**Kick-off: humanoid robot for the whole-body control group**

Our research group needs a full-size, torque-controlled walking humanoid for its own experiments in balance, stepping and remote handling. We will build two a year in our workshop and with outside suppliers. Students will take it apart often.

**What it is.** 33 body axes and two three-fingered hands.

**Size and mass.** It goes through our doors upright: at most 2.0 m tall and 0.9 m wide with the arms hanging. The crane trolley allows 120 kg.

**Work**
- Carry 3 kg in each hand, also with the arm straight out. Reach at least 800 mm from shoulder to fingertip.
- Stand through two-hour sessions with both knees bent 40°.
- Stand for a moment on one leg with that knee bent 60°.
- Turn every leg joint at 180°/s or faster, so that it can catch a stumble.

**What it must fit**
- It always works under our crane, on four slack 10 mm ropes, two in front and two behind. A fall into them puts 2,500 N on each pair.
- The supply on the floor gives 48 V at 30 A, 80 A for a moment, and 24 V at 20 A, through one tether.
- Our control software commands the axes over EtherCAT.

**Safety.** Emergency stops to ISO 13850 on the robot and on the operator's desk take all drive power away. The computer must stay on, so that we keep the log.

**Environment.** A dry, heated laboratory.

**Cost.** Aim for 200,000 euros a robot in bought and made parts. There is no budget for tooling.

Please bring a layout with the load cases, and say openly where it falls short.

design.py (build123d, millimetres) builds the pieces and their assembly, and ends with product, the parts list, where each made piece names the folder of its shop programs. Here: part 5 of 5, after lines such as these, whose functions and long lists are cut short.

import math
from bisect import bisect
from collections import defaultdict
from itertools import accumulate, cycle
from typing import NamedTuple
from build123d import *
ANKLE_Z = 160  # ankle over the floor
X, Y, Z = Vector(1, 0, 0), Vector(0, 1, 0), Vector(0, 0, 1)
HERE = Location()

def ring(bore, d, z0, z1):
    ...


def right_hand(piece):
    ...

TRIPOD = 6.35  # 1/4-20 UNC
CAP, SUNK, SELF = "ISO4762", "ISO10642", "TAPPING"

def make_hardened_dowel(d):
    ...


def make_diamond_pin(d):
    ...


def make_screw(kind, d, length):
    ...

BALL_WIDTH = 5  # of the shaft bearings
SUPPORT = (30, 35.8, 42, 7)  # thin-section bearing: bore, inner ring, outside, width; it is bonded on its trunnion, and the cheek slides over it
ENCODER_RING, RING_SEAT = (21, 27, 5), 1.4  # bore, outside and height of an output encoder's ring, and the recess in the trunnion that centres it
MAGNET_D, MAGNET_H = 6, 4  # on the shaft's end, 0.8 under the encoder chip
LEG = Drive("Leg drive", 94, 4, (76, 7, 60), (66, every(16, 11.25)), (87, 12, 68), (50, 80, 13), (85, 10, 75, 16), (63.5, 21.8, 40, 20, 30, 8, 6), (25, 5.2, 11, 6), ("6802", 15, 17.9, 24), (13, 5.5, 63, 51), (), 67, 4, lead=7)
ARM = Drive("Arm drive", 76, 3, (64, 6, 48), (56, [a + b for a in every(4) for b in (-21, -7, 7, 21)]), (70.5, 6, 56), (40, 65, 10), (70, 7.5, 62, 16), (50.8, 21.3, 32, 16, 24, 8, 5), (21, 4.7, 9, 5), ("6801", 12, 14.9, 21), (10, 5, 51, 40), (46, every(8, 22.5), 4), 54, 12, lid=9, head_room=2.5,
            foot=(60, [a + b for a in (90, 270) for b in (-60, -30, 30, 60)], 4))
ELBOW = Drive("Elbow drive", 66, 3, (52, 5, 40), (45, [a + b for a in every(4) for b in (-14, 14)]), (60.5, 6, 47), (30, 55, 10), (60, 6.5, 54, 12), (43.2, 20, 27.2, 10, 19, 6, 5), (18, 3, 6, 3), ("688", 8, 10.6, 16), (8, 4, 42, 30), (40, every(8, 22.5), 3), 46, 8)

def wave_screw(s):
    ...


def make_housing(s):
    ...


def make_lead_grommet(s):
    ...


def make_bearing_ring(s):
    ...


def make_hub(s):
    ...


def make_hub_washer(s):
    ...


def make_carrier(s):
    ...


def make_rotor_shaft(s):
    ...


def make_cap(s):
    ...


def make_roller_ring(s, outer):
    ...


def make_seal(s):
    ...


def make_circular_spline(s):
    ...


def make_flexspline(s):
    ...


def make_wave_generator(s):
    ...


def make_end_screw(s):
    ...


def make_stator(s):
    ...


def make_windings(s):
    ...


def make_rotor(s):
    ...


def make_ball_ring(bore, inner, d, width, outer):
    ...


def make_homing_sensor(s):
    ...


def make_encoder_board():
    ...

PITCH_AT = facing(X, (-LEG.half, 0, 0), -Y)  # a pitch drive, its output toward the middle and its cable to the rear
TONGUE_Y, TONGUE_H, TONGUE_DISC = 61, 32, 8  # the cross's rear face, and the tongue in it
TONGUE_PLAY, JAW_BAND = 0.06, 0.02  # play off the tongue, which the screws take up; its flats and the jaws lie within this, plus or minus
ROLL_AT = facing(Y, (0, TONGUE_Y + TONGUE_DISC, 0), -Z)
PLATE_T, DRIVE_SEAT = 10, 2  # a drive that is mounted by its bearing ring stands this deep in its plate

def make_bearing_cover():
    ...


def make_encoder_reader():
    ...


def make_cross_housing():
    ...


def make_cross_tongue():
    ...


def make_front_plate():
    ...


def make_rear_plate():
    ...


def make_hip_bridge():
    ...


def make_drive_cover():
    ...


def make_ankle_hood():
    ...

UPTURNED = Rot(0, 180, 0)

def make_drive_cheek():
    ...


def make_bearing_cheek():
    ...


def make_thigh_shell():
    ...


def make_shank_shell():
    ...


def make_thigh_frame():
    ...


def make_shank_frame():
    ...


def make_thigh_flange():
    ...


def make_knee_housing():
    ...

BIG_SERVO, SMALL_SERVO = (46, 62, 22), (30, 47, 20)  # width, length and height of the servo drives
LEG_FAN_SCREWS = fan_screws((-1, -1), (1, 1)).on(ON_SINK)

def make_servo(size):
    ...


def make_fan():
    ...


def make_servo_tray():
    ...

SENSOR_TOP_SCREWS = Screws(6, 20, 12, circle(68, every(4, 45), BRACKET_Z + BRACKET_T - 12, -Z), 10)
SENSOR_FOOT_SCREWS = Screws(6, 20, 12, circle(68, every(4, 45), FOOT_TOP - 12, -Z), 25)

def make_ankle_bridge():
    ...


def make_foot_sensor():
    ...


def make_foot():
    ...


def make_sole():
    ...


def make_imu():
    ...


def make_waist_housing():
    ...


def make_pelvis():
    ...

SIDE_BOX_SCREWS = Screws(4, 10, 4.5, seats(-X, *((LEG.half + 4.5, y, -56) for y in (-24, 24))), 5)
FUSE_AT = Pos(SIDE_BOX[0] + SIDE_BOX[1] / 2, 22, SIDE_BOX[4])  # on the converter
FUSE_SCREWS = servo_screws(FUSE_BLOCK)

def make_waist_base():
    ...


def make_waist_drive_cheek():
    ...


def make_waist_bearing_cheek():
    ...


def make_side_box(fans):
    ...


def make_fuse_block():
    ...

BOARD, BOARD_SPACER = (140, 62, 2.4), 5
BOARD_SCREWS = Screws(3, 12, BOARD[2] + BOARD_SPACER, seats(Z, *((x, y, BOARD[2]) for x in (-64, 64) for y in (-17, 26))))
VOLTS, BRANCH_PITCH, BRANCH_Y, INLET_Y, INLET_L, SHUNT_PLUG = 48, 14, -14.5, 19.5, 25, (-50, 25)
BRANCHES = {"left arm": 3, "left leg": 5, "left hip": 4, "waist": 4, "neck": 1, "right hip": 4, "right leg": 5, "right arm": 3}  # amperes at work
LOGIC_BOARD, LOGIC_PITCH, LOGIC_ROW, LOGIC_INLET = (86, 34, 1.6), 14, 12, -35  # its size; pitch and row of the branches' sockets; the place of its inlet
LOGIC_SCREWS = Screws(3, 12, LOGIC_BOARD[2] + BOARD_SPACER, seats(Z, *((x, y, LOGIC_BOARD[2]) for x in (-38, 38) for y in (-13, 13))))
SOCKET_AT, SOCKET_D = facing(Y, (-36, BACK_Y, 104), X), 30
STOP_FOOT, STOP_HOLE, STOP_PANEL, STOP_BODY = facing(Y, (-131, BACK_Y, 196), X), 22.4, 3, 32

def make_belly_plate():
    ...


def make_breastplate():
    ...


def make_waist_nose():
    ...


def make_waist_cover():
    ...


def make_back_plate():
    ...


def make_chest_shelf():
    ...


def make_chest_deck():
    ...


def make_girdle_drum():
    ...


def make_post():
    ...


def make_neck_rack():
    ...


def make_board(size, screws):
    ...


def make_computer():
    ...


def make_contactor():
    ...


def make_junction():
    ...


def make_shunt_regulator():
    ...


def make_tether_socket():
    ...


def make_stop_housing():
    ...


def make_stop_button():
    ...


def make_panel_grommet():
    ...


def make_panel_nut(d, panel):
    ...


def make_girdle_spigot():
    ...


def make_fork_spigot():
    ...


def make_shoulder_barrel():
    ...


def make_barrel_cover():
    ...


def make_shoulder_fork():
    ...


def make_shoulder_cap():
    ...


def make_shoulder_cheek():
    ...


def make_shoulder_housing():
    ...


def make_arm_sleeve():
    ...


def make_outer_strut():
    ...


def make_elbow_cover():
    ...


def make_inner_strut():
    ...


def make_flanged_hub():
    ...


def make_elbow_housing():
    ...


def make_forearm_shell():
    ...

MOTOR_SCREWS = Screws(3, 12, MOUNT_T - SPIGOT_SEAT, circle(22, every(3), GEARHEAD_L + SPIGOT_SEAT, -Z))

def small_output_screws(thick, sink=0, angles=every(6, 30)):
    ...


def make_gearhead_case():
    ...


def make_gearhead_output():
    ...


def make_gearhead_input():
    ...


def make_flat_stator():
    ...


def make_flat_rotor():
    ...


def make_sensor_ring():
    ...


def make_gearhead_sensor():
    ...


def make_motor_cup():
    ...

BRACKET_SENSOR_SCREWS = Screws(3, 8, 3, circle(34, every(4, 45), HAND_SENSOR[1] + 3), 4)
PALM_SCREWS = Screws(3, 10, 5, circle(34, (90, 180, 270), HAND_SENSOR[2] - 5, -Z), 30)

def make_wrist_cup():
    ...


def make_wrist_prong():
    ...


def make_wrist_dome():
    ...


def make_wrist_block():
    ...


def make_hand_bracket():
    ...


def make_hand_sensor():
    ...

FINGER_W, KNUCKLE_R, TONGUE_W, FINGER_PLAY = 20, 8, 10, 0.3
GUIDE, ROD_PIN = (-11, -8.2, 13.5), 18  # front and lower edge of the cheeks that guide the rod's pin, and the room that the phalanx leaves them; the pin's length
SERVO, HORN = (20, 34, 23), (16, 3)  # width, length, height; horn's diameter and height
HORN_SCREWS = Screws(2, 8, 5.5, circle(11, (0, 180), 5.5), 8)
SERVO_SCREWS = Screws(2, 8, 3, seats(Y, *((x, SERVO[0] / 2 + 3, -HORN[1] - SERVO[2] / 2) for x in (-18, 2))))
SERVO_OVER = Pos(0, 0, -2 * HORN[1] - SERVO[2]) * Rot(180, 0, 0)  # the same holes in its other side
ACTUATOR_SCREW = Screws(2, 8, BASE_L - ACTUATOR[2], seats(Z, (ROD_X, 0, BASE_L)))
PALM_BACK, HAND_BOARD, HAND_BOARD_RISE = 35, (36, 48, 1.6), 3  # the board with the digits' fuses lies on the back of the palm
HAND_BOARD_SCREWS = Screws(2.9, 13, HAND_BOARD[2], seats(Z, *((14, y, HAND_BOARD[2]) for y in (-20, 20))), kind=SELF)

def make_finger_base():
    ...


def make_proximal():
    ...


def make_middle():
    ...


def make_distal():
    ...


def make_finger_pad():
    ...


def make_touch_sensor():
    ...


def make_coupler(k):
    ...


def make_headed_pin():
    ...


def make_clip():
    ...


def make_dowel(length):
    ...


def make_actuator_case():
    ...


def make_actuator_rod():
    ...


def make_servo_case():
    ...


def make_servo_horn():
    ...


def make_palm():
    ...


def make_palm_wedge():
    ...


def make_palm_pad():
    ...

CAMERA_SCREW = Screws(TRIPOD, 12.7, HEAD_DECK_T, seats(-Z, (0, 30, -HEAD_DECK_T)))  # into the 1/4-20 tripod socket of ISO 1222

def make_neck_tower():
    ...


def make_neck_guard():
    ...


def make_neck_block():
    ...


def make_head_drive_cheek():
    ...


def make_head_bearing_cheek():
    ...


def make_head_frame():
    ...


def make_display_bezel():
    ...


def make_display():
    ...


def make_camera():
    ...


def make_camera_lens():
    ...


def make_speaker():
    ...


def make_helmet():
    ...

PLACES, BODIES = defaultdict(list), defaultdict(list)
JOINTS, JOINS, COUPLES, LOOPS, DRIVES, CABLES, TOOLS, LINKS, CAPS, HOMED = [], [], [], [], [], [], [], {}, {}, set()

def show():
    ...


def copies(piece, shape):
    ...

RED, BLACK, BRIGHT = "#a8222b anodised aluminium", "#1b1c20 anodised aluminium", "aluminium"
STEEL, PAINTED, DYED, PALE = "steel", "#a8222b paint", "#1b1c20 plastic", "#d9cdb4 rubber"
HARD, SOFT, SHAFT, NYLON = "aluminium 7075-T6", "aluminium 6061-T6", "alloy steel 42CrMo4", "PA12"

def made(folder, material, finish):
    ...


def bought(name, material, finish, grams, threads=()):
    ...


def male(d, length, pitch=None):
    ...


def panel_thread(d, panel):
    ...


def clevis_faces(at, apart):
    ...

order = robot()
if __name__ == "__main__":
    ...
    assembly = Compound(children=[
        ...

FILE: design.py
        *copies("Bearing 6801 outer ring", make_ball_ring(*ARM.ball[1:], BALL_WIDTH, True)),  # Bearing 6801 outer ring
        *copies("Bearing 6801 inner ring", make_ball_ring(*ARM.ball[1:], BALL_WIDTH, False)),  # Bearing 6801 inner ring
        *copies("Elbow drive housing", make_housing(ELBOW)),  # Elbow drive housing
        *copies("Elbow drive bearing ring", make_bearing_ring(ELBOW)),  # Elbow drive bearing ring
        *copies("Elbow drive hub", make_hub(ELBOW)),  # Elbow drive hub
        *copies("Elbow drive hub washer", make_hub_washer(ELBOW)),  # Elbow drive hub washer
        *copies("Elbow drive carrier", make_carrier(ELBOW)),  # Elbow drive carrier
        *copies("Elbow drive shaft", make_rotor_shaft(ELBOW)),  # Elbow drive shaft
        *copies("Elbow drive cap", make_cap(ELBOW)),  # Elbow drive cap
        *copies("Elbow drive output bearing outer ring", make_roller_ring(ELBOW, True)),  # Elbow drive output bearing outer ring
        *copies("Elbow drive output bearing inner ring", make_roller_ring(ELBOW, False)),  # Elbow drive output bearing inner ring
        *copies("Elbow drive circular spline", make_circular_spline(ELBOW)),  # Elbow drive circular spline
        *copies("Elbow drive flexspline", make_flexspline(ELBOW)),  # Elbow drive flexspline
        *copies("Elbow drive wave generator", make_wave_generator(ELBOW)),  # Elbow drive wave generator
        *copies("Elbow drive stator", make_stator(ELBOW)),  # Elbow drive stator
        *copies("Elbow drive windings", make_windings(ELBOW)),  # Elbow drive windings
        *copies("Elbow drive rotor", make_rotor(ELBOW)),  # Elbow drive rotor
        *copies("Elbow drive seal", make_seal(ELBOW)),  # Elbow drive seal
        *copies("Elbow drive end screw", make_end_screw(ELBOW)),  # Elbow drive end screw
        *copies("Elbow drive homing sensor", make_homing_sensor(ELBOW)),  # Elbow drive homing sensor
        *copies("Bearing 688 outer ring", make_ball_ring(*ELBOW.ball[1:], BALL_WIDTH, True)),  # Bearing 688 outer ring
        *copies("Bearing 688 inner ring", make_ball_ring(*ELBOW.ball[1:], BALL_WIDTH, False)),  # Bearing 688 inner ring
        *copies("Support bearing outer ring", make_ball_ring(*SUPPORT, True)),  # Support bearing outer ring
        *copies("Support bearing inner ring", make_ball_ring(*SUPPORT, False)),  # Support bearing inner ring
        *copies("Encoder magnet", ring(0, MAGNET_D, 0, MAGNET_H)),  # Encoder magnet
        *copies("Encoder board", make_encoder_board()),  # Encoder board
        *copies("Power board", make_board(BOARD, BOARD_SCREWS)),  # Power board
        *copies("Logic board", make_board(LOGIC_BOARD, LOGIC_SCREWS)),  # Logic board
        *copies("Hand board", make_board(HAND_BOARD, HAND_BOARD_SCREWS)),  # Hand board
        *copies("Output encoder ring", ring(*ENCODER_RING[:2], 0, ENCODER_RING[2])),  # Output encoder ring
        *copies("Output encoder reader", make_encoder_reader()),  # Output encoder reader
        *copies("Cross housing", make_cross_housing()),  # Cross housing
        *copies("Cross tongue", make_cross_tongue()),  # Cross tongue
        *copies("Front plate", make_front_plate()),  # Front plate
        *copies("Rear plate", make_rear_plate()),  # Rear plate
        *copies("Hip bridge", make_hip_bridge()),  # Hip bridge
        *copies("Ankle bridge", make_ankle_bridge()),  # Ankle bridge
        *copies("Waist base", make_waist_base()),  # Waist base
        *copies("Waist drive cheek", make_waist_drive_cheek()),  # Waist drive cheek
        *copies("Waist bearing cheek", make_waist_bearing_cheek()),  # Waist bearing cheek
        *copies("Shoulder housing", make_shoulder_housing()),  # Shoulder housing
        *copies("Elbow housing", make_elbow_housing()),  # Elbow housing
        *copies("Wrist block", make_wrist_block()),  # Wrist block
        *copies("Right wrist block", right_hand(make_wrist_block())),  # Right wrist block
        *copies("Neck block", make_neck_block()),  # Neck block
        *copies("Bearing cover", make_bearing_cover()),  # Bearing cover
        *copies("Drive cover", make_drive_cover()),  # Drive cover
        *copies("Servo tray", make_servo_tray()),  # Servo tray
        *copies("Waist nose", make_waist_nose()),  # Waist nose
        *copies("Waist cover", make_waist_cover()),  # Waist cover
        *copies("Chest shelf", make_chest_shelf()),  # Chest shelf
        *copies("Neck rack", make_neck_rack()),  # Neck rack
        *copies("Post", make_post()),  # Post
        *copies("Girdle spigot", make_girdle_spigot()),  # Girdle spigot
        *copies("Fork spigot", make_fork_spigot()),  # Fork spigot
        *copies("Barrel cover", make_barrel_cover()),  # Barrel cover
        *copies("Motor cup", make_motor_cup()),  # Motor cup
        *copies("Neck tower", make_neck_tower()),  # Neck tower
        *copies("Left knee housing", make_knee_housing()),  # Left knee housing
        *copies("Right knee housing", right_hand(make_knee_housing())),  # Right knee housing
        *copies("Drive cheek", make_drive_cheek()),  # Drive cheek
        *copies("Bearing cheek", make_bearing_cheek()),  # Bearing cheek
        *copies("Thigh shell", make_thigh_shell()),  # Thigh shell
        *copies("Thigh frame", make_thigh_frame()),  # Thigh frame
        *copies("Thigh flange", make_thigh_flange()),  # Thigh flange
        *copies("Shank shell", make_shank_shell()),  # Shank shell
        *copies("Shank frame", make_shank_frame()),  # Shank frame
        *copies("Shoulder fork", make_shoulder_fork()),  # Shoulder fork
        *copies("Shoulder cheek", make_shoulder_cheek()),  # Shoulder cheek
        *copies("Outer strut", make_outer_strut()),  # Outer strut
        *copies("Inner strut", make_inner_strut()),  # Inner strut
        *copies("Flanged elbow hub", make_flanged_hub()),  # Flanged elbow hub
        *copies("Elbow cover", make_elbow_cover()),  # Elbow cover
        *copies("Wrist cup", make_wrist_cup()),  # Wrist cup
        *copies("Wrist prong", make_wrist_prong()),  # Wrist prong
        *copies("Wrist dome", make_wrist_dome()),  # Wrist dome
        *copies("Back plate", make_back_plate()),  # Back plate
        *copies("Hand bracket", make_hand_bracket()),  # Hand bracket
        *copies("Breastplate", make_breastplate()),  # Breastplate
        *copies("Waist drive housing", make_waist_housing()),  # Waist drive housing
        *copies("Lead grommet", make_lead_grommet(LEG)),  # Lead grommet
        *copies("Small lead grommet", make_lead_grommet(ARM)),  # Small lead grommet
        *copies("Sensor ring", make_sensor_ring()),  # Sensor ring
        *copies("Gearhead homing sensor", make_gearhead_sensor()),  # Gearhead homing sensor
        *copies("Panel grommet", make_panel_grommet()),  # Panel grommet
        *copies("Camera screw", make_screw(CAP, TRIPOD, CAMERA_SCREW.length)),  # Camera screw
        *copies("Pelvis", make_pelvis()),  # Pelvis
        *copies("Foot", make_foot()),  # Foot
        *copies("Belly plate", make_belly_plate()),  # Belly plate
        *copies("Chest deck", make_chest_deck()),  # Chest deck
        *copies("Girdle drum", make_girdle_drum()),  # Girdle drum
        *copies("Shoulder cap", make_shoulder_cap()),  # Shoulder cap
        *copies("Arm sleeve", make_arm_sleeve()),  # Arm sleeve
        *copies("Forearm shell", make_forearm_shell()),  # Forearm shell
        *copies("Head drive cheek", make_head_drive_cheek()),  # Head drive cheek
        *copies("Head bearing cheek", make_head_bearing_cheek()),  # Head bearing cheek
        *copies("Left shoulder barrel", make_shoulder_barrel()),  # Left shoulder barrel
        *copies("Right shoulder barrel", right_hand(make_shoulder_barrel())),  # Right shoulder barrel
        *copies("Sole", make_sole()),  # Sole
        *copies("Ankle hood", make_ankle_hood()),  # Ankle hood
        *copies("Finger base", make_finger_base()),  # Finger base
        *copies("Head frame", make_head_frame()),  # Head frame
        *copies("Display bezel", make_display_bezel()),  # Display bezel
        *copies("Helmet", make_helmet()),  # Helmet
        *copies("Neck guard", make_neck_guard()),  # Neck guard
        *copies("Stop housing", make_stop_housing()),  # Stop housing
        *copies("Proximal phalanx", make_proximal()),  # Proximal phalanx
        *copies("Middle phalanx", make_middle()),  # Middle phalanx
        *copies("Distal phalanx", make_distal()),  # Distal phalanx
        *copies("Left palm", make_palm()),  # Left palm
        *copies("Right palm", right_hand(make_palm())),  # Right palm
        *copies("Left palm wedge", make_palm_wedge()),  # Left palm wedge
        *copies("Right palm wedge", right_hand(make_palm_wedge())),  # Right palm wedge
        *copies("Long coupler", make_coupler(0)),  # Long coupler
        *copies("Short coupler", make_coupler(1)),  # Short coupler
        *copies("Finger pad", make_finger_pad()),  # Finger pad
        *copies("Palm pad", make_palm_pad()),  # Palm pad
        *copies("Knuckle pin", make_dowel(FINGER_W)),  # Knuckle pin
        *copies("Rod pin", make_dowel(ROD_PIN)),  # Rod pin
        *copies("Headed pin", make_headed_pin()),  # Headed pin
        *copies("Pin clip", make_clip()),  # Pin clip
        *copies("Dowel pin 4x16", make_hardened_dowel(4)),  # Dowel pin 4x16
        *copies("Dowel pin 6x16", make_hardened_dowel(6)),  # Dowel pin 6x16
        *copies("Diamond pin 4x16", make_diamond_pin(4)),  # Diamond pin 4x16
        *copies("Diamond pin 6x16", make_diamond_pin(6)),  # Diamond pin 6x16
        *copies("Touch sensor", make_touch_sensor()),  # Touch sensor
        *copies("Finger actuator case", make_actuator_case()),  # Finger actuator case
        *copies("Finger actuator rod", make_actuator_rod()),  # Finger actuator rod
        *copies("Finger servo case", make_servo_case()),  # Finger servo case
        *copies("Finger servo horn", make_servo_horn()),  # Finger servo horn
        *copies("Gearhead case", make_gearhead_case()),  # Gearhead case
        *copies("Gearhead output", make_gearhead_output()),  # Gearhead output
        *copies("Gearhead input", make_gearhead_input()),  # Gearhead input
        *copies("Flat motor stator", make_flat_stator()),  # Flat motor stator
        *copies("Flat motor rotor", make_flat_rotor()),  # Flat motor rotor
        *copies("Leg servo drive", make_servo(BIG_SERVO)),  # Leg servo drive
        *copies("Arm servo drive", make_servo(SMALL_SERVO)),  # Arm servo drive
        *copies("Fan", make_fan()),  # Fan
        *copies("Foot force sensor", make_foot_sensor()),  # Foot force sensor
        *copies("Wrist force sensor", make_hand_sensor()),  # Wrist force sensor
        *copies("Inertial unit", make_imu()),  # Inertial unit
        *copies("Converter", make_side_box(fans=False)),  # Converter
        *copies("Fuse block", make_fuse_block()),  # Fuse block
        *copies("Sensor interface", make_side_box(fans=True)),  # Sensor interface
        *copies("Computer", make_computer()),  # Computer
        *copies("Contactor", make_contactor()),  # Contactor
        *copies("EtherCAT junction", make_junction()),  # EtherCAT junction
        *copies("Shunt regulator", make_shunt_regulator()),  # Shunt regulator
        *copies("Tether socket", make_tether_socket()),  # Tether socket
        *copies("Stop button", make_stop_button()),  # Stop button
        *copies("Tether socket nut", make_panel_nut(SOCKET_D, PLATE_T)),  # Tether socket nut
        *copies("Stop button nut", make_panel_nut(22, STOP_PANEL)),  # Stop button nut
        *copies("Board spacer", ring(3.2, 6, 0, BOARD_SPACER)),  # Board spacer
        *copies("Camera", make_camera()),  # Camera
        *copies("Camera lens", make_camera_lens()),  # Camera lens
        *copies("Display", make_display()),  # Display
        *copies("Speaker", make_speaker()),  # Speaker
        *copies("Cap screw M2.5x8", make_screw(CAP, 2.5, 8)),  # Cap screw M2.5x8
        *copies("Cap screw M2x5", make_screw(CAP, 2, 5)),  # Cap screw M2x5
        *copies("Cap screw M2x8", make_screw(CAP, 2, 8)),  # Cap screw M2x8
        *copies("Cap screw M3x10", make_screw(CAP, 3, 10)),  # Cap screw M3x10
        *copies("Cap screw M3x12", make_screw(CAP, 3, 12)),  # Cap screw M3x12
        *copies("Cap screw M3x14", make_screw(CAP, 3, 14)),  # Cap screw M3x14
        *copies("Cap screw M3x16", make_screw(CAP, 3, 16)),  # Cap screw M3x16
        *copies("Cap screw M3x18", make_screw(CAP, 3, 18)),  # Cap screw M3x18
        *copies("Cap screw M3x20", make_screw(CAP, 3, 20)),  # Cap screw M3x20
        *copies("Cap screw M3x8", make_screw(CAP, 3, 8)),  # Cap screw M3x8
        *copies("Cap screw M4x10", make_screw(CAP, 4, 10)),  # Cap screw M4x10
        *copies("Cap screw M4x12", make_screw(CAP, 4, 12)),  # Cap screw M4x12
        *copies("Cap screw M4x14", make_screw(CAP, 4, 14)),  # Cap screw M4x14
        *copies("Cap screw M4x16", make_screw(CAP, 4, 16)),  # Cap screw M4x16
        *copies("Cap screw M4x18", make_screw(CAP, 4, 18)),  # Cap screw M4x18
        *copies("Cap screw M4x20", make_screw(CAP, 4, 20)),  # Cap screw M4x20
        *copies("Cap screw M4x22", make_screw(CAP, 4, 22)),  # Cap screw M4x22
        *copies("Cap screw M4x60", make_screw(CAP, 4, 60)),  # Cap screw M4x60
        *copies("Cap screw M5x14", make_screw(CAP, 5, 14)),  # Cap screw M5x14
        *copies("Cap screw M5x16", make_screw(CAP, 5, 16)),  # Cap screw M5x16
        *copies("Cap screw M5x18", make_screw(CAP, 5, 18)),  # Cap screw M5x18
        *copies("Cap screw M5x20", make_screw(CAP, 5, 20)),  # Cap screw M5x20
        *copies("Cap screw M5x22", make_screw(CAP, 5, 22)),  # Cap screw M5x22
        *copies("Cap screw M5x25", make_screw(CAP, 5, 25)),  # Cap screw M5x25
        *copies("Cap screw M6x14", make_screw(CAP, 6, 14)),  # Cap screw M6x14
        *copies("Cap screw M6x20", make_screw(CAP, 6, 20)),  # Cap screw M6x20
        *copies("Countersunk screw M3x10", make_screw(SUNK, 3, 10)),  # Countersunk screw M3x10
        *copies("Countersunk screw M3x12", make_screw(SUNK, 3, 12)),  # Countersunk screw M3x12
        *copies("Countersunk screw M3x16", make_screw(SUNK, 3, 16)),  # Countersunk screw M3x16
        *copies("Countersunk screw M3x8", make_screw(SUNK, 3, 8)),  # Countersunk screw M3x8
        *copies("Countersunk screw M4x8", make_screw(SUNK, 4, 8)),  # Countersunk screw M4x8
        *copies("Countersunk screw M4x12", make_screw(SUNK, 4, 12)),  # Countersunk screw M4x12
        *copies("Tapping screw 2.9x13", make_screw(SELF, 2.9, 13)),  # Tapping screw 2.9x13
    ])
    pieces = {
        "Leg drive housing": made("leg_drive_housing", HARD, BLACK),
        "Leg drive bearing ring": made("leg_drive_bearing_ring", HARD, BLACK),
        "Leg drive hub": made("leg_drive_hub", HARD, BRIGHT),
        "Leg drive hub washer": made("leg_drive_hub_washer", SHAFT, STEEL),
        "Leg drive carrier": made("leg_drive_carrier", SOFT, BRIGHT),
        "Leg drive shaft": made("leg_drive_shaft", SHAFT, STEEL),
        "Leg drive cap": made("leg_drive_cap", SOFT, BLACK),
        "Leg drive output bearing outer ring": bought("crossed roller bearing 50 x 80 x 13", "steel", STEEL, 157),
        "Leg drive output bearing inner ring": bought("crossed roller bearing 50 x 80 x 13", "steel", STEEL, 113),
        "Leg drive circular spline": bought("strain wave reducer, high-torque cup set 25, 100 to 1, 87 N m, peak 204 N m, 369 N m for a moment", "steel", STEEL, 210),
        "Leg drive flexspline": bought("strain wave reducer, high-torque cup set 25, 100 to 1, 87 N m, peak 204 N m, 369 N m for a moment", "steel", STEEL, 84),
        "Leg drive wave generator": bought("strain wave reducer, high-torque cup set 25, 100 to 1, 87 N m, peak 204 N m, 369 N m for a moment", "steel", STEEL, 126),
        "Leg drive stator": bought("frameless torque motor 85 x 13, bore 51, 48 V, 4300 rpm, 1.4 N m, peak 4.5 N m", "steel", STEEL, 164),
        "Leg drive windings": bought("frameless torque motor 85 x 13, bore 51, 48 V, 4300 rpm, 1.4 N m, peak 4.5 N m", "copper", "copper", 168),
        "Leg drive rotor": bought("frameless torque motor 85 x 13, bore 51, 48 V, 4300 rpm, 1.4 N m, peak 4.5 N m", "steel", "nickel", 120),
        "Leg drive seal": bought("low-drag shaft seal 60 x 68 x 1.6", "rubber NBR", "black rubber", 2),
        "Leg drive end screw": bought("flanged button screw ISO 7380-2 M6x10", "steel", "blackened steel", 4, male(*wave_screw(LEG)[:2])),
        "Leg drive homing sensor": bought("inductive proximity sensor 3 mm, 24 V", "steel", STEEL, 0.6),
        "Bearing 6802 outer ring": bought("deep groove ball bearing 6802, 15 x 24 x 5, sealed, clearance C3", "steel", STEEL, 4.5),
        "Bearing 6802 inner ring": bought("deep groove ball bearing 6802, 15 x 24 x 5, sealed, clearance C3", "steel", STEEL, 2.9),
        "Arm drive housing": made("arm_drive_housing", HARD, BLACK),
        "Arm drive bearing ring": made("arm_drive_bearing_ring", HARD, BLACK),
        "Arm drive hub": made("arm_drive_hub", HARD, BRIGHT),
        "Arm drive hub washer": made("arm_drive_hub_washer", SHAFT, STEEL),
        "Arm drive carrier": made("arm_drive_carrier", SOFT, BRIGHT),
        "Arm drive shaft": made("arm_drive_shaft", SHAFT, STEEL),
        "Arm drive cap": made("arm_drive_cap", SOFT, BLACK),
        "Arm drive output bearing outer ring": bought("crossed roller bearing 40 x 65 x 10", "steel", STEEL, 92),
        "Arm drive output bearing inner ring": bought("crossed roller bearing 40 x 65 x 10", "steel", STEEL, 68),
        "Arm drive circular spline": bought("strain wave reducer, high-torque cup set 20, 100 to 1, 52 N m, peak 107 N m", "steel", STEEL, 130),
        "Arm drive flexspline": bought("strain wave reducer, high-torque cup set 20, 100 to 1, 52 N m, peak 107 N m", "steel", STEEL, 56),
        "Arm drive wave generator": bought("strain wave reducer, high-torque cup set 20, 100 to 1, 52 N m, peak 107 N m", "steel", STEEL, 84),
        "Arm drive stator": bought("frameless torque motor 70 x 10, bore 40, 48 V, 3500 rpm, 0.75 N m, peak 2.1 N m", "steel", STEEL, 89),
        "Arm drive windings": bought("frameless torque motor 70 x 10, bore 40, 48 V, 3500 rpm, 0.75 N m, peak 2.1 N m", "copper", "copper", 103),
        "Arm drive rotor": bought("frameless torque motor 70 x 10, bore 40, 48 V, 3500 rpm, 0.75 N m, peak 2.1 N m", "steel", "nickel", 72),
        "Arm drive seal": bought("low-drag shaft seal 48 x 56 x 1.6", "rubber NBR", "black rubber", 1.6),
        "Arm drive end screw": bought("flanged button screw ISO 7380-2 M5x8", "steel", "blackened steel", 2.4, male(*wave_screw(ARM)[:2])),
        "Arm drive homing sensor": bought("inductive proximity sensor 3 mm, 24 V", "steel", STEEL, 0.6),
        "Bearing 6801 outer ring": bought("deep groove ball bearing 6801, 12 x 21 x 5, sealed, clearance C3", "steel", STEEL, 3.9),
        "Bearing 6801 inner ring": bought("deep groove ball bearing 6801, 12 x 21 x 5, sealed, clearance C3", "steel", STEEL, 2.4),
        "Elbow drive housing": made("elbow_drive_housing", HARD, BLACK),
        "Elbow drive bearing ring": made("elbow_drive_bearing_ring", HARD, RED),
        "Elbow drive hub": made("elbow_drive_hub", HARD, BRIGHT),
        "Elbow drive hub washer": made("elbow_drive_hub_washer", SHAFT, STEEL),
        "Elbow drive carrier": made("elbow_drive_carrier", SOFT, BRIGHT),
        "Elbow drive shaft": made("elbow_drive_shaft", SHAFT, STEEL),
        "Elbow drive cap": made("elbow_drive_cap", SOFT, BLACK),
        "Elbow drive output bearing outer ring": bought("crossed roller bearing 30 x 55 x 10", "steel", STEEL, 70),
        "Elbow drive output bearing inner ring": bought("crossed roller bearing 30 x 55 x 10", "steel", STEEL, 50),
        "Elbow drive circular spline": bought("strain wave reducer, cup set 17, 100 to 1, 24 N m, peak 54 N m", "steel", STEEL, 72),
        "Elbow drive flexspline": bought("strain wave reducer, cup set 17, 100 to 1, 24 N m, peak 54 N m", "steel", STEEL, 33),
        "Elbow drive wave generator": bought("strain wave reducer, cup set 17, 100 to 1, 24 N m, peak 54 N m", "steel", STEEL, 45),
        "Elbow drive stator": bought("frameless torque motor 60 x 8, bore 30, 48 V, 4500 rpm, 0.4 N m, peak 1.2 N m", "steel", STEEL, 58),
        "Elbow drive windings": bought("frameless torque motor 60 x 8, bore 30, 48 V, 4500 rpm, 0.4 N m, peak 1.2 N m", "copper", "copper", 60),
        "Elbow drive rotor": bought("frameless torque motor 60 x 8, bore 30, 48 V, 4500 rpm, 0.4 N m, peak 1.2 N m", "steel", "nickel", 48),
        "Elbow drive seal": bought("low-drag shaft seal 40 x 47 x 1.6", "rubber NBR", "black rubber", 1.2),
        "Elbow drive end screw": bought("flanged button screw ISO 7380-2 M3x4", "steel", "blackened steel", 0.6, male(*wave_screw(ELBOW)[:2])),
        "Elbow drive homing sensor": bought("inductive proximity sensor 3 mm, 24 V", "steel", STEEL, 0.6),
        "Bearing 688 outer ring": bought("deep groove ball bearing 688, 8 x 16 x 5, sealed, clearance C3", "steel", STEEL, 2.6),
        "Bearing 688 inner ring": bought("deep groove ball bearing 688, 8 x 16 x 5, sealed, clearance C3", "steel", STEEL, 1.4),
        "Support bearing outer ring": bought("thin section bearing 30 x 42 x 7, radial, sealed", "steel", STEEL, 14),
        "Support bearing inner ring": bought("thin section bearing 30 x 42 x 7, radial, sealed", "steel", STEEL, 11),
        "Encoder magnet": bought("diametric magnet 6 x 4", "steel", "nickel", 0.8),
        "Encoder board": made("encoder_board", "FR4", "green"),
        "Power board": made("power_board", "FR4", "green"),
        "Logic board": made("logic_board", "FR4", "green"),
        "Hand board": made("hand_board", "FR4", "green"),
        "Output encoder ring": bought("magnetic encoder ring 21 x 27 x 5, two tracks", "steel", STEEL, 8),
        "Output encoder reader": bought("absolute encoder reader, 18 bit, 5 V", "FR4", "green", 2),
        "Cross housing": made("cross_housing", HARD, BLACK),
        "Cross tongue": made("cross_tongue", HARD, BLACK),
        "Front plate": made("front_plate", HARD, BLACK),
        "Rear plate": made("rear_plate", HARD, BLACK),
        "Hip bridge": made("hip_bridge", HARD, BLACK),
        "Ankle bridge": made("ankle_bridge", HARD, BLACK),
        "Waist base": made("waist_base", HARD, BLACK),
        "Waist drive cheek": made("waist_drive_cheek", HARD, BLACK),
        "Waist bearing cheek": made("waist_bearing_cheek", HARD, BLACK),
        "Shoulder housing": made("shoulder_housing", HARD, BLACK),
        "Elbow housing": made("elbow_housing", HARD, BLACK),
        "Wrist block": made("wrist_block", HARD, BLACK),
        "Right wrist block": made("right_wrist_block", HARD, BLACK),
        "Neck block": made("neck_block", HARD, BLACK),
        "Bearing cover": made("bearing_cover", SOFT, BLACK),
        "Drive cover": made("drive_cover", SOFT, BLACK),
        "Servo tray": made("servo_tray", SOFT, BLACK),
        "Waist nose": made("waist_nose", SOFT, BLACK),
        "Waist cover": made("waist_cover", SOFT, BLACK),
        "Chest shelf": made("chest_shelf", SOFT, BLACK),
        "Neck rack": made("neck_rack", SOFT, BLACK),
        "Post": made("post", SOFT, BLACK),
        "Girdle spigot": made("girdle_spigot", HARD, BLACK),
        "Fork spigot": made("fork_spigot", HARD, BLACK),
        "Barrel cover": made("barrel_cover", SOFT, BLACK),
        "Motor cup": made("motor_cup", SOFT, BLACK),
        "Neck tower": made("neck_tower", SOFT, BLACK),
        "Left knee housing": made("left_knee_housing", HARD, BLACK),
        "Right knee housing": made("right_knee_housing", HARD, BLACK),
        "Drive cheek": made("drive_cheek", HARD, RED),
        "Bearing cheek": made("bearing_cheek", HARD, RED),
        "Thigh shell": made("thigh_shell", HARD, RED),
        "Thigh frame": made("thigh_frame", HARD, RED),
        "Thigh flange": made("thigh_flange", HARD, RED),
        "Shank shell": made("shank_shell", HARD, RED),
        "Shank frame": made("shank_frame", HARD, RED),
        "Shoulder fork": made("shoulder_fork", HARD, RED),
        "Shoulder cheek": made("shoulder_cheek", HARD, RED),
        "Outer strut": made("outer_strut", HARD, RED),
        "Inner strut": made("inner_strut", HARD, RED),
        "Flanged elbow hub": made("flanged_elbow_hub", HARD, RED),
        "Elbow cover": made("elbow_cover", SOFT, RED),
        "Wrist cup": made("wrist_cup", HARD, RED),
        "Wrist prong": made("wrist_prong", HARD, RED),
        "Wrist dome": made("wrist_dome", HARD, RED),
        "Back plate": made("back_plate", HARD, RED),
        "Hand bracket": made("hand_bracket", HARD, RED),
        "Breastplate": made("breastplate", HARD, RED),
        "Waist drive housing": made("waist_drive_housing", HARD, BLACK),
        "Lead grommet": made("lead_grommet", "rubber", "black rubber"),
        "Small lead grommet": made("small_lead_grommet", "rubber", "black rubber"),
        "Sensor ring": made("sensor_ring", NYLON, DYED),
        "Gearhead homing sensor": bought("inductive proximity sensor 3 x 12, 24 V, senses aluminium to 1 mm", "steel", STEEL, 0.5),
        "Panel grommet": bought("cable grommet 18 x 22.4 x 10", "rubber", "black rubber", 3),
        "Camera screw": bought("socket cap screw 1/4-20 x 1/2", "steel", "blackened steel", 6, male(TRIPOD, CAMERA_SCREW.length)),
        "Pelvis": made("pelvis", SOFT, RED),
        "Foot": made("foot", SOFT, RED),
        "Belly plate": made("belly_plate", SOFT, RED),
        "Chest deck": made("chest_deck", SOFT, RED),
        "Girdle drum": made("girdle_drum", SOFT, RED),
        "Shoulder cap": made("shoulder_cap", SOFT, RED),
        "Arm sleeve": made("arm_sleeve", SOFT, RED),
        "Forearm shell": made("forearm_shell", SOFT, RED),
        "Head drive cheek": made("head_drive_cheek", SOFT, RED),
        "Head bearing cheek": made("head_bearing_cheek", SOFT, RED),
        "Left shoulder barrel": made("left_shoulder_barrel", SOFT, RED),
        "Right shoulder barrel": made("right_shoulder_barrel", SOFT, RED),
        "Sole": made("sole", "rubber", "#d8cdb8 rubber"),
        "Ankle hood": made("ankle_hood", NYLON, DYED),
        "Finger base": made("finger_base", NYLON, DYED),
        "Head frame": made("head_frame", NYLON, DYED),
        "Display bezel": made("display_bezel", NYLON, DYED),
        "Helmet": made("helmet", NYLON, PAINTED),
        "Neck guard": made("neck_guard", NYLON, DYED),
        "Stop housing": made("stop_housing", NYLON, "yellow plastic"),
        "Proximal phalanx": made("proximal_phalanx", NYLON, DYED),
        "Middle phalanx": made("middle_phalanx", NYLON, DYED),
        "Distal phalanx": made("distal_phalanx", NYLON, DYED),
        "Left palm": made("left_palm", NYLON, DYED),
        "Right palm": made("right_palm", NYLON, DYED),
        "Left palm wedge": made("left_palm_wedge", NYLON, DYED),
        "Right palm wedge": made("right_palm_wedge", NYLON, DYED),
        "Long coupler": made("long_coupler", "stainless steel 304", STEEL),
        "Short coupler": made("short_coupler", "stainless steel 304", STEEL),
        "Finger pad": made("finger_pad", "rubber", PALE),
        "Palm pad": made("palm_pad", "rubber", PALE),
        "Knuckle pin": {"bought": "ISO2338 2x20"},
        "Rod pin": {"bought": "ISO2338 2x18"},
        "Headed pin": bought("hinge pin 2 x 23.5 with head and ring groove", "steel", STEEL, 0.6),
        "Pin clip": {"bought": "DIN6799 1.5"},
        "Dowel pin 4x16": bought("hardened dowel pin 4 m6 x 16, steel, ISO 8734", "hardened steel, 60 HRC", "ground steel", 1.58),
        "Dowel pin 6x16": bought("hardened dowel pin 6 m6 x 16, steel, ISO 8734", "hardened steel, 60 HRC", "ground steel", 3.55),
        "Diamond pin 4x16": bought("hardened diamond locating pin, shank 4 m6 x 7, head 3.97 x 9, steel", "hardened steel, 60 HRC", "ground steel", 1.33),
        "Diamond pin 6x16": bought("hardened diamond locating pin, shank 6 m6 x 8, head 5.97 x 8, steel", "hardened steel, 60 HRC", "ground steel", 3.0),
        "Touch sensor": bought("fingertip touch sensor on polyimide, with its bus chip, 12 V", "plastic", "#d0a818 plastic", 0.6),
        "Finger actuator case": bought("micro linear servo actuator with serial bus, 12 V, 105 N, stroke 10", "aluminium", BRIGHT, 18, ACTUATOR_SCREW.threads(5)),
        "Finger actuator rod": bought("micro linear servo actuator with serial bus, 12 V, 105 N, stroke 10", "steel", STEEL, 3),
        "Finger servo case": bought("bus servo 20 x 34 x 26, 12 V, 0.9 N m", "plastic", DYED, 21, SERVO_SCREWS.on(HERE, SERVO_OVER).threads(6)),
        "Finger servo horn": bought("bus servo 20 x 34 x 26, 12 V, 0.9 N m", "aluminium", BLACK, 2, HORN_SCREWS.threads(HORN[1] - 0.2)),
        "Gearhead case": bought("strain wave gearbox 11, 100 to 1, 5 N m, peak 11 N m", "steel", BRIGHT, 80),
        "Gearhead output": bought("strain wave gearbox 11, 100 to 1, 5 N m, peak 11 N m", "steel", STEEL, 55, small_output_screws(1).threads(7)),
        "Gearhead input": bought("strain wave gearbox 11, 100 to 1, 5 N m, peak 11 N m", "steel", STEEL, 15),
        "Flat motor stator": bought("flat brushless motor 43 mm, 48 V, 70 W, 0.13 N m", "steel", "copper", 75, MOTOR_SCREWS.threads(6)),
        "Flat motor rotor": bought("flat brushless motor 43 mm, 48 V, 70 W, 0.13 N m", "steel", STEEL, 60),
        "Leg servo drive": bought("EtherCAT servo drive 100 V, 25 A, peak 50 A, with heat sink and safe torque off", "aluminium", "dark grey paint", 110, LEG_FAN_SCREWS.threads(7)),
        "Arm servo drive": bought("EtherCAT servo drive 100 V, 10 A, peak 20 A, with safe torque off", "aluminium", "grey paint", 45),
        "Fan": bought("fan 40 x 10, 24 V 1 W", "plastic", DYED, 14),
        "Foot force sensor": bought("six-axis force sensor 104 mm, 3800 N, 24 V", "steel", "blackened steel", 820, SENSOR_FOOT_SCREWS.threads(10) + SENSOR_TOP_SCREWS.on(Pos(0, 0, ANKLE_Z) * UPTURNED).threads(10)),
        "Wrist force sensor": bought("six-axis force sensor 45 mm, 580 N, 24 V", "steel", STEEL, 92, BRACKET_SENSOR_SCREWS.threads(6.5) + PALM_SCREWS.threads(6.5)),
        "Inertial unit": bought("inertial measurement unit, USB 5 V", "aluminium", BLACK, 17),
        "Converter": bought("DC-DC converter 24 V to 12 V, 200 W", "aluminium", BLACK, 480, SIDE_BOX_SCREWS.threads(6.6) + FUSE_SCREWS.on(FUSE_AT).threads(5.8)),
        "Fuse block": bought("blade fuse holder with lid, one way in and two out, with two 5 A mini fuses, 32 V", "plastic", "black plastic", 16),
        "Sensor interface": bought("force sensor amplifier, four sensors, 24 V", "aluminium", BLACK, 420, SIDE_BOX_SCREWS.threads(6.6)),
        "Computer": bought("industrial computer 24 V 120 W, with EtherCAT, two RS-485 ports and data acquisition card", "aluminium", BLACK, 2300),
        "Contactor": bought("DC contactor 100 A with terminal cover and auxiliary contact, coil 24 V", "plastic", DYED, 190),
        "EtherCAT junction": bought("EtherCAT junction, one port in and eight out, 24 V 4 W", "aluminium", BLACK, 130),
        "Shunt regulator": bought("shunt regulator 54 V with its braking resistor, 40 W, 600 J at a time", "aluminium", BLACK, 190),
        "Tether socket": bought("circular hybrid socket M30, 48 V 80 A, 24 V 20 A and ten pilot contacts", "aluminium", BRIGHT, 70, male(SOCKET_D, PLATE_T + 6, 1.5)),
        "Stop button": bought("emergency stop button M22, head 40, two break contacts", "plastic", "#c0281e plastic", 40, male(22, STOP_BODY, 1.5)),
        "Tether socket nut": bought("panel nut M30 x 1.5", "aluminium", BRIGHT, 7, panel_thread(SOCKET_D, PLATE_T)),
        "Stop button nut": bought("panel nut M22 x 1.5", "plastic", DYED, 3, panel_thread(22, STOP_PANEL)),
        "Board spacer": bought("spacer sleeve 3.2 x 6 x 5", "PA6", "white plastic", 0.2),
        "Camera": bought("action camera, USB 5 V", "plastic", "white plastic", 100, CAMERA_SCREW.threads(6)),
        "Camera lens": bought("action camera, USB 5 V", "glass", DYED, 14),
        "Display": bought("5-inch display 800 x 480, 5 V", "glass", "#1c2430 plastic", 95),
        "Speaker": bought("speakerphone 118 mm, USB 5 V", "plastic", DYED, 195),
        **{name: {"bought": f"{standard} {name.split()[-1]}"} for name in PLACES for kind, standard in (("Cap screw", CAP), ("Countersunk screw", SUNK), ("Tapping screw", SELF)) if name.startswith(kind)},
    }
    product = {
        "name": "TOCABI torque-controlled humanoid robot",
        "yearly": 2,
        "pieces": pieces,
        "bodies": BODIES,

        "joins": JOINS,  # glue is retaining compound on bearings, rotors, knuckle and rod pins and stators, which slide out of a housing warmed to 150 C, and adhesive tape under display, speaker and touch sensors
        "joints": JOINTS,  # ranges are the controller's, which also keeps limb from limb; the knuckles have none of their own, and follow their rod
        "loops": LOOPS,
        "couples": COUPLES,
        "drives": DRIVES,
        "tools": TOOLS,
        "balances": True,  # it has no brakes, and folds without power: it works on four slack ropes, two through the breastplate and two through the back plate
        # Rails. The tether, which hangs free, brings two from the supply on the floor; that holds their main fuses and the safety relay:
        #   48 V, 30 A at work and 80 A for a moment: tether socket, contactor, power board, then from servo drive to servo drive in eight fused branches: each leg, each hip and the waist 30 A, each arm 15 A, the neck 5 A.
        #     The shunt regulator lies behind the contactor, and takes the braking energy with that open too.
        #   24 V, 20 A: tether socket to the computer, the converter and the logic board; from there, fused, to the EtherCAT junction (0.5 A) and through each branch (1.1 A) to the servo drives' logic, their fans and homing sensors.
        #     The sensor interface takes it from the computer, in its signal cable.
        #   12 V, 16 A: converter, fuse block (5 A a hand), arm sleeve, hand board; from there to each finger servo behind a resetting fuse of 1.1 A, and to each digit's actuator and touch sensor behind one of 0.75 A.
        #     Servos and actuators hold their own drivers.
        #   5 V: from each servo drive to its encoders, and from the computer's USB to cameras, display, speaker and inertial unit.
        # Commands. EtherCAT: computer, junction, one line to each branch, then from servo drive to servo drive. RS-485: from the computer through each arm's sleeve to that hand's board.
        # Each of the 33 body motors has its own servo drive: 25 A, 50 A peak for legs and waist; 10 A, 20 A peak for arms and neck. Its sockets are in, motor, out and fan. One lead carries its phases and, in a screen of their own, the RS-422 pairs of its
        # rotor encoder and its homing sensor; an output encoder's lead joins it. Hip yaw and roll: on the pelvis. Hip pitch and knee: in the thigh. Ankle: in the shank. Waist: on the shelf. Girdle, shoulder pitch and neck: on the rack.
        # The other arm axes: on the deck, through the arm's sleeve. Force sensors: each by an unbroken lead of its own, up the leg or through the arm's sleeve, to the sensor interface, and on to the computer.
        # Stop. The button's two contacts go through the tether's pilots to the safety relay, in series with the stop on the operator's desk. The relay drops the contactor, the converter's enable and, through the logic board,
        # both safe-torque-off inputs of every drive; the computer stays on. It must be reset by hand, and the supply then raises the 48 V slowly, once the contactor has closed.
        # Each line here is a sleeved cable of several cores, with a keyed plug at its end; cores, plugs and ties are not drawn
        "cables": CABLES,
        "order": order,
        "show": show(),
        "tolerances": {"Cross housing": clevis_faces(PITCH_AT, TONGUE_H), "Cross tongue": clevis_faces(ROLL_AT, TONGUE_H - TONGUE_PLAY)},
        "spec": {"grams": 100000, "volts": VOLTS, "watts": VOLTS * sum(BRANCHES.values()), "loads": [{"on": piece, "newtons": 2500, "way": Z} for piece in ("Breastplate-1", "Back plate-1")]},  # a drop into the ropes: five times its weight
    }
